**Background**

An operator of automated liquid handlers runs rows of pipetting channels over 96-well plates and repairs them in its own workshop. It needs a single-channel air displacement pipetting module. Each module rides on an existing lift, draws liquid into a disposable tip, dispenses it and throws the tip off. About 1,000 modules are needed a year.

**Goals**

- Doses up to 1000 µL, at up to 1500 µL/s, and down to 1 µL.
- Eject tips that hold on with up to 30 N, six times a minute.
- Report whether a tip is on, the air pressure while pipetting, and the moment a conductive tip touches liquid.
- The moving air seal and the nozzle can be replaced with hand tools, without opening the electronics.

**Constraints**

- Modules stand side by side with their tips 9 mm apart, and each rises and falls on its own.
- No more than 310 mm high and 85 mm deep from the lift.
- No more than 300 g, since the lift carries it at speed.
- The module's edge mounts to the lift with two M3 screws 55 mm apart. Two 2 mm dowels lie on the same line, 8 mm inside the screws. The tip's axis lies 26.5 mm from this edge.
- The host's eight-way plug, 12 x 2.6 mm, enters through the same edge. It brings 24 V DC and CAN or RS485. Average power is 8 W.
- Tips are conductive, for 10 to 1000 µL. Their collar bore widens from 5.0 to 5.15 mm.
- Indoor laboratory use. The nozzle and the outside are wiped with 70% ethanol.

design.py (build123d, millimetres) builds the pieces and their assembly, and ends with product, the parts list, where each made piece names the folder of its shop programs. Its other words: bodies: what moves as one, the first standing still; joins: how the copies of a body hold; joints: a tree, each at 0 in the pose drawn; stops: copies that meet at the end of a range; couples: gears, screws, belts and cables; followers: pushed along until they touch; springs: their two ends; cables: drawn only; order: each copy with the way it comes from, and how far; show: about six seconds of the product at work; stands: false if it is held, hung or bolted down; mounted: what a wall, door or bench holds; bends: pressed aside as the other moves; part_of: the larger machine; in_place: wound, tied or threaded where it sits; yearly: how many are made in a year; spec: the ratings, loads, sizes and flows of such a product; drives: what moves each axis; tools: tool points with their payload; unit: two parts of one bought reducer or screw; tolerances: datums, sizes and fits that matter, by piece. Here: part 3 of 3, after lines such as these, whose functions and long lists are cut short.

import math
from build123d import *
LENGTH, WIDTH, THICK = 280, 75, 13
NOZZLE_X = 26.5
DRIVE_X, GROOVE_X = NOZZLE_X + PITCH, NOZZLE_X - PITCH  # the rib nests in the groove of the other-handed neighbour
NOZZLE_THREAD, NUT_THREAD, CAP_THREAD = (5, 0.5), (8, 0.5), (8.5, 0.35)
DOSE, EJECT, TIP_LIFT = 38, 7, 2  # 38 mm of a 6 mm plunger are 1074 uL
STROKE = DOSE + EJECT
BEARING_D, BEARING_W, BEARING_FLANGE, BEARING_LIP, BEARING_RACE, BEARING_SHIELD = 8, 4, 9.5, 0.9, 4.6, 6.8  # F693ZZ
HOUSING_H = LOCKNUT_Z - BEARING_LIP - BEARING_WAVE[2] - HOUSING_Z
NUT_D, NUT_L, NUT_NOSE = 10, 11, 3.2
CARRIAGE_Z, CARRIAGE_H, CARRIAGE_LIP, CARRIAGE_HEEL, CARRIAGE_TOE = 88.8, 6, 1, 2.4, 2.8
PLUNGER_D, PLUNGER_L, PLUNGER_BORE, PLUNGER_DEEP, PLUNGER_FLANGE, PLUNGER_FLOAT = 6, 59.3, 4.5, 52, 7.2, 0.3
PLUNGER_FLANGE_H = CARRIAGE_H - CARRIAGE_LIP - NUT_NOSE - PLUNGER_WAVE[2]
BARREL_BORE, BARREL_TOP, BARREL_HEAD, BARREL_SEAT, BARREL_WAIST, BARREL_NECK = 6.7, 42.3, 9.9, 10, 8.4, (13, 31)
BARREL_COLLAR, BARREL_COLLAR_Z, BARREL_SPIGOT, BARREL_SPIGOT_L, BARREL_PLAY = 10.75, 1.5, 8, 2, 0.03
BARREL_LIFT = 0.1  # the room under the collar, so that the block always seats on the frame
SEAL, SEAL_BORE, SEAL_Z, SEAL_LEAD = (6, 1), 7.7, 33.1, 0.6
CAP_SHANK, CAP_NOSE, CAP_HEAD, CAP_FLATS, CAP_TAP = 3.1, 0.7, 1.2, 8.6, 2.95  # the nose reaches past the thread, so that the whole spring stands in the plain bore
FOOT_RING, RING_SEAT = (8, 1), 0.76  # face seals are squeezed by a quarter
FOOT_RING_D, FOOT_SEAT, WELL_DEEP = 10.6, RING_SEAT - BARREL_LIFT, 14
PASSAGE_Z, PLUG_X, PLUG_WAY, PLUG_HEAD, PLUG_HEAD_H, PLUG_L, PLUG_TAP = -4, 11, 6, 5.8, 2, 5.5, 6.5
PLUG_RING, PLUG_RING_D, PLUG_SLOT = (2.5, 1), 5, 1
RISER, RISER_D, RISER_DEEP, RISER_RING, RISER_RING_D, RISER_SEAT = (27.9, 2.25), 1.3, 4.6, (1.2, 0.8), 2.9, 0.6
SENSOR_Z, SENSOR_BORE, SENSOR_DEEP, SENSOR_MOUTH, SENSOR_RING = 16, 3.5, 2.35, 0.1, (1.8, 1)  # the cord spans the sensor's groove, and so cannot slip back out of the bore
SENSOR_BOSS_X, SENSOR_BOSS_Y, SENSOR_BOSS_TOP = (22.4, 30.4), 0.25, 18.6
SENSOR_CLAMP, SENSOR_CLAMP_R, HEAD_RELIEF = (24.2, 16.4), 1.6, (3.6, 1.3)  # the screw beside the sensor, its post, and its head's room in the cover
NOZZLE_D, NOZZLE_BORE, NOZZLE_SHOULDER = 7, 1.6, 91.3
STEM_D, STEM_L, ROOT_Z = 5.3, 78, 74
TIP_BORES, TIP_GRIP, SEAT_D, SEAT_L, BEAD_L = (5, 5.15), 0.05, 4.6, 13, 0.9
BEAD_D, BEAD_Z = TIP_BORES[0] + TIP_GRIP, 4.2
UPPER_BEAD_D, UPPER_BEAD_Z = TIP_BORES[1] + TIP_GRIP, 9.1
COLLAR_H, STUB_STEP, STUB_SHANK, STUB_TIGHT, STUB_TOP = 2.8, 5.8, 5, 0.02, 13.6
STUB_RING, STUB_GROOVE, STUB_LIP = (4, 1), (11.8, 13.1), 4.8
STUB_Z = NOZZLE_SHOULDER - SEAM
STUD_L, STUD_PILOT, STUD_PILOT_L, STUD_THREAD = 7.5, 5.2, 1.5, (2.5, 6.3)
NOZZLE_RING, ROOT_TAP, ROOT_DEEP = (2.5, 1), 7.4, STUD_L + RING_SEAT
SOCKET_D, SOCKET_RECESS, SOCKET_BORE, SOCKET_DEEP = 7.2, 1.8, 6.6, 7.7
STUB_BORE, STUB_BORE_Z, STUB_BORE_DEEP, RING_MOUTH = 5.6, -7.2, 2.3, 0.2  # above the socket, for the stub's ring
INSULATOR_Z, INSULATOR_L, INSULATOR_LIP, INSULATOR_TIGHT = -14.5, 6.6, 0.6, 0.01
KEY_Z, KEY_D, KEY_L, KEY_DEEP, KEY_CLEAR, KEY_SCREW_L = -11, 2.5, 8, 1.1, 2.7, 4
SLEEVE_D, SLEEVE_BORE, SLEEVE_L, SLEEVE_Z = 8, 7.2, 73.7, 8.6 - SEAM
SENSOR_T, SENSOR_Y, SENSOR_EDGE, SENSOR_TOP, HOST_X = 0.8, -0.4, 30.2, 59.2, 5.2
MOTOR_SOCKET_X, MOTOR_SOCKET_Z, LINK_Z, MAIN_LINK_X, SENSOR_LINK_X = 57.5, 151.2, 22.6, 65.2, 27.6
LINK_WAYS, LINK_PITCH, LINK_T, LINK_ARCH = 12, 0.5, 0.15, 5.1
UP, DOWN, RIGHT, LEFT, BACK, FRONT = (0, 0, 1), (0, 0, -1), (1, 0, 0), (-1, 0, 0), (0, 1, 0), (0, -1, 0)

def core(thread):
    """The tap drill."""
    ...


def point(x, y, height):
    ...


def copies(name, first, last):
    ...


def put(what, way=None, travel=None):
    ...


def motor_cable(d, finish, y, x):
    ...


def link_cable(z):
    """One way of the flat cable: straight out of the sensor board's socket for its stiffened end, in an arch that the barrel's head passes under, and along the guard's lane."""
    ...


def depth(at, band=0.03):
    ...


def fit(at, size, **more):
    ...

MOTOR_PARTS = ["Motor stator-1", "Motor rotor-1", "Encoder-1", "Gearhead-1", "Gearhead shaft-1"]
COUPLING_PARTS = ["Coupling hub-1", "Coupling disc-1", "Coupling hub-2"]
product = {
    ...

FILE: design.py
    # Rails: 24 V, 0.7 A at the peak, from the host through the host connector, a 1 A fuse and a reverse diode on the sensor board,
    #   then over two ways of the flat cable to the main board; 3.3 V, 0.15 A, from the main board's step-down converter,
    #   and 3.3 V, 5 mA, for the sensors from a linear regulator on the sensor board.
    # Motor: three-phase bridge on the main board (2.5 A peak) -> motor socket -> three-core cable. Encoder: 3.3 V, A, B and index
    #   over the five-core cable to the controller's timer. Home and tip light barriers: on the main board, to controller inputs.
    # Pressure sensor and capacitance converter: on the sensor board, I2C over the flat cable; a spring contact, behind a suppressor
    #   and a series resistor, meets the nozzle's level pin. One screw of that board bonds the frame to ground,
    #   and the earth leaf bonds rods, bracket and sleeve to the frame: they screen the nozzle from its neighbours, and are no part of the electrode.
    #   CAN, RS485 and the level output pass from the host connector over the flat cable.
    # There is no brake, fan or stop button: the host stops the module by cutting the 24 V.
    "cables": [
        motor_cable(1.3, "red plastic", -0.9, MOTOR_SOCKET_X + 2.5),
        motor_cable(1.5, "grey plastic", 0.9, MOTOR_SOCKET_X - 1.5),
        *[link_cable(LINK_Z + (way - (LINK_WAYS - 1) / 2) * LINK_PITCH) for way in range(LINK_WAYS)],  # one flat cable, drawn way by way
    ],
    "order": [
        put("Frame-1"),
        put("Status window-1", RIGHT, 6),
        put(copies("Rod bush", 1, 2), DOWN, 20),
        put("Insulating film-1", FRONT, 12),
        {"group": "main board", "steps": [put("Main board-1"), put(["Motor socket-1", "Link socket-1", "Address switch-1", *copies("Light barrier", 1, 2)], FRONT, 6)]},
        put("@main board", FRONT, 12),
        put(copies("Board screw", 1, 4), FRONT, 12),
        {"group": "sensor board", "steps": [put("Sensor board-1"), put(["Host connector-1", "Link socket-2", "Level contact-1"], FRONT, 6),
                                            put("Pressure sensor-1", BACK, 6), put("Sensor O-ring-1", BACK, 6)]},
        put("@sensor board", FRONT, 12),
        put(copies("Board screw", 5, 8), FRONT, 12),

        {"group": "drive", "steps": [
            put("Carriage-1"), put("Guide bush-1", DOWN, 8), put("Guide bush-2", UP, 8), put("Plunger-1", UP, 80), put("Plunger wave washer-1", UP, 20),
            put(["Ball screw-1", "Ball nut-1"], UP, 65), put(["Bearing inner ring-1", "Bearing outer ring-1"], UP, 18),
            put("Bearing shim-1", UP, 14),
            {"group": "bearing block", "steps": [put("Bearing block-1"), put(copies("Dowel", 1, 2), BACK, 10), put("Buffer-1", DOWN, 4)]},
            put("@bearing block", UP, 18), put("Bearing wave washer-1", UP, 10), put(["Bearing inner ring-2", "Bearing outer ring-2"], UP, 15),
            put("Locknut-1", UP, 12), put(COUPLING_PARTS, UP, 10), put("Coupling screw-1", FRONT, 6)]},
        put("@drive", FRONT, 16),
        put(copies("Countersunk screw", 14, 15), BACK, 8),
        put(MOTOR_PARTS, UP, 55),
        put(["Motor set screw-1", "Coupling screw-2"], FRONT, 10),
        put("Motor plug-1", UP, 24),
        put("Lead cap-1", UP, 12),
        put("Top strip-1", UP, 6),
        {"group": "pusher", "steps": [put("Pusher-1"), put(copies("Tip spring", 1, 2), DOWN, 12), put("Tip flag-1", FRONT, 8), put("Return spring-1", DOWN, 6),
                                      put("Cable guard-1", DOWN, 12)]},
        put("@pusher", FRONT, 12),
        put("Guide rod-1", DOWN, 115),
        put(copies("Ejector rod", 1, 2), DOWN, 50),
        put(copies("Rod clip", 1, 2), FRONT, 12),
        put("Earth leaf-1", FRONT, 8),
        put("Board screw-9", FRONT, 12),
        {"group": "barrel", "steps": [put("Barrel-1"), put("Plunger seal-1", UP, 12), put("Gland-1", UP, 12), put("Gland spring-1", UP, 10), put("Barrel cap-1", UP, 6)]},
        put("@barrel", DOWN, 50),
        {"group": "nozzle", "steps": [put("Nozzle-1"), put("Nozzle root-1", UP, 8)]},
        {"group": "guided nozzle", "steps": [put("@nozzle"), put("Sleeve guide-2", DOWN, 72), put("Sleeve guide-1", DOWN, 22), put("Nozzle O-ring-1", UP, 10)]},
        {"group": "electrode", "steps": [put("Nozzle stub-1"), put("Sensing lug-1", UP, 12), put("Level pin-1", UP, 4)]},
        {"group": "stub", "steps": [put("@electrode"), put("Pin sleeve-1", UP, 34), put("Insulator-1", UP, 12), put("Stub O-ring-1", UP, 4)]},
        {"group": "block", "steps": [
            put("Bottom block-1"), put(["Dowel-3", "Barrel O-ring-1", "Riser O-ring-1"], UP, 8), put("Plug O-ring-1", LEFT, 16), put("Passage plug-1", LEFT, 20),
            put("@stub", DOWN, 34), put("Key pin-1", LEFT, 28), put("Key screw-1", LEFT, 20), {"put": ["Potting-1"], "in_place": "poured"}, put("@guided nozzle", DOWN, 10)]},
        put("@block", DOWN, 45),
        put(copies("Block screw", 1, 2), DOWN, 24),
        {"group": "sleeve", "steps": [put("Sleeve-1"), put("Bracket-1", RIGHT, 8), put("Stripper ring-1", DOWN, 6)]},
        put("@sleeve", DOWN, 90),
        put(copies("Set screw", 1, 2), FRONT, 8),
        put("Switch cover-1", RIGHT, 6),
        put(copies("Countersunk screw", 12, 13), RIGHT, 8),
        put("Cover-1", FRONT, 12),
        put(copies("Countersunk screw", 1, 11), FRONT, 8),
    ],
    "show": [
        {"move": {"plunger": -DOSE}, "seconds": 1},
        {"move": {"tip sensing": TIP_LIFT}, "seconds": 0.5},
        {"move": {"plunger": -2.6}, "seconds": 1.2},
        {"move": {"plunger": -DOSE}, "seconds": 1.2},
        {"move": {"plunger": -STROKE}, "seconds": 0.8},
        {"move": {"tip sensing": 0}, "seconds": 0.3},
        {"move": {"plunger": 0}, "seconds": 1.4},
    ],
    # Held closer than the rest: the depths that squeeze a ring or a wave washer, the faces that seal, and the fits that set the nozzle in line.
    # The nozzle is welded in a jig; on the block, its lower bead lies within 0.2 of the socket's axis.
    "tolerances": {
        "Frame": {"datums": [[GROOVE_X, 0, 0], [SENSOR_CLAMP[0] - SENSOR_CLAMP_R + 0.4, SENSOR_Y, SENSOR_CLAMP[1]]], "features": [
            depth((DRIVE_X + BARREL_SEAT / 2 + 0.2, 0, BARREL_COLLAR_Z)), depth((RISER[0], SENSOR_BOSS_Y, SENSOR_Z - SENSOR_BORE)),
            fit((RISER[0] + SENSOR_BORE / 2, SENSOR_BOSS_Y + 1, SENSOR_Z), "H7", ra=0.8)]},
        "Bottom block": {"datums": [[GROOVE_X, 0, 0], [PLUG_X, 0, PASSAGE_Z + PLUG_RING_D / 2 + 0.2]], "features": [
            depth((DRIVE_X + FOOT_RING_D / 2 - 0.5, 0, -FOOT_SEAT)), depth((RISER[0] + RISER_RING_D / 2 - 0.4, RISER[1], -RISER_SEAT)),
            depth((PLUG_X + RING_SEAT, 0, PASSAGE_Z + PLUG_RING_D / 2 - 0.5)), fit((NOZZLE_X + SOCKET_BORE / 2, 0, KEY_Z), "H7"),
            fit((NOZZLE_X + STUB_BORE / 2, 0, STUB_BORE_Z + 1), "H8", ra=0.8)]},
        "Barrel": {"datums": [[BARREL_SEAT / 2 + 0.2, 0, BARREL_COLLAR_Z]], "features": [
            depth((BARREL_SEAT / 2, 0, BARREL_LIFT), 0.02), fit((SEAL_BORE / 2, 0, SEAL_Z + SEAL[1]), "H8", ra=0.4),
            fit((core(CAP_THREAD) / 2, 0, BARREL_TOP - CAP_SHANK - 1), "H9")]},
        "Plunger": {"datums": [[PLUNGER_D / 2 + 0.3, 0, 0]], "features": [
            depth((PLUNGER_D / 2, 0, PLUNGER_FLANGE_H), 0.02), fit((PLUNGER_D / 2, 0, -PLUNGER_L / 2), "h5", ra=0.1)]},
        "Carriage": {"datums": [[NUT_D / 2 - 0.5, 0, CARRIAGE_H]], "features": [depth((PLUNGER_FLANGE / 2 - 0.2, 0, CARRIAGE_LIP))]},
        "Bearing block": {"datums": [[BEARING_FLANGE / 2, 0, 0]], "features": [depth((BEARING_FLANGE / 2, 0, HOUSING_H))]},
        "Insulator": {"datums": [[STUB_SHANK / 2, 0, INSULATOR_L / 2]], "features": [
            fit(((SOCKET_BORE + INSULATOR_TIGHT) / 2, 0, INSULATOR_L / 2), "h6", position=0.02)]},
        "Nozzle stub": {"datums": [[STUD_PILOT / 2 + 0.3, 0, 0], [STUD_PILOT / 2 - 0.01, 0, -STUD_PILOT_L / 2]], "features": [
            depth((NOZZLE_BORE, 0, -STUD_L), 0.02), fit(((STUB_SHANK + STUB_TIGHT) / 2, 0, KEY_Z - STUB_Z), "h6", position=0.02),
            fit((STUB_RING[0] / 2, 0, sum(STUB_GROOVE) / 2), "h9", ra=0.8)]},
        "Nozzle root": {"datums": [[STUD_PILOT / 2 + 0.4, 0, NOZZLE_SHOULDER - ROOT_Z], [STUD_PILOT / 2, 0, NOZZLE_SHOULDER - ROOT_Z - STUD_PILOT_L / 2]], "features": [
            depth((NOZZLE_BORE, 0, NOZZLE_SHOULDER - ROOT_Z - ROOT_DEEP)), fit((STEM_D / 2 + 0.01, 0, (STEM_L - ROOT_Z) / 2), "H8", position=0.02)]},
        "Nozzle": {"general": "ISO 2768-fH", "datums": [[STEM_D / 2, 0, STEM_L - 2]], "features": [
            fit((d / 2, 0, z - BEAD_L / 2), [-0.01, 0.01], position=0.1, ra=0.4) for d, z in ((BEAD_D, BEAD_Z), (UPPER_BEAD_D, UPPER_BEAD_Z))]},
        "Sleeve": {"features": [fit((SLEEVE_BORE / 2, 0, SLEEVE_L / 2), "H8", ra=0.8)]},
    },
    "stands": False,
    "mounted": ["Frame-1"],
    "part_of": "liquid handler",
    "spec": {
        "size": [WIDTH, THICK, LENGTH], "grams": 270, "volts": 24, "watts": 8,
        "loads": [{"on": "Nozzle-1", "newtons": 30, "way": UP, "at": [NOZZLE_X, 0, 0]}],
        "work": [{"drive": "plunger", "by": "motor", "out": "ejector", "travel": EJECT, "newtons": 30, "rated": 108}],  # the peak, for under a second
        "flows": [{"of": "air", "bar": 0.2, "in": [NOZZLE_X, 0, 1], "out": point(DRIVE_X, 0, 20), "bore": NOZZLE_BORE}],
    },
}
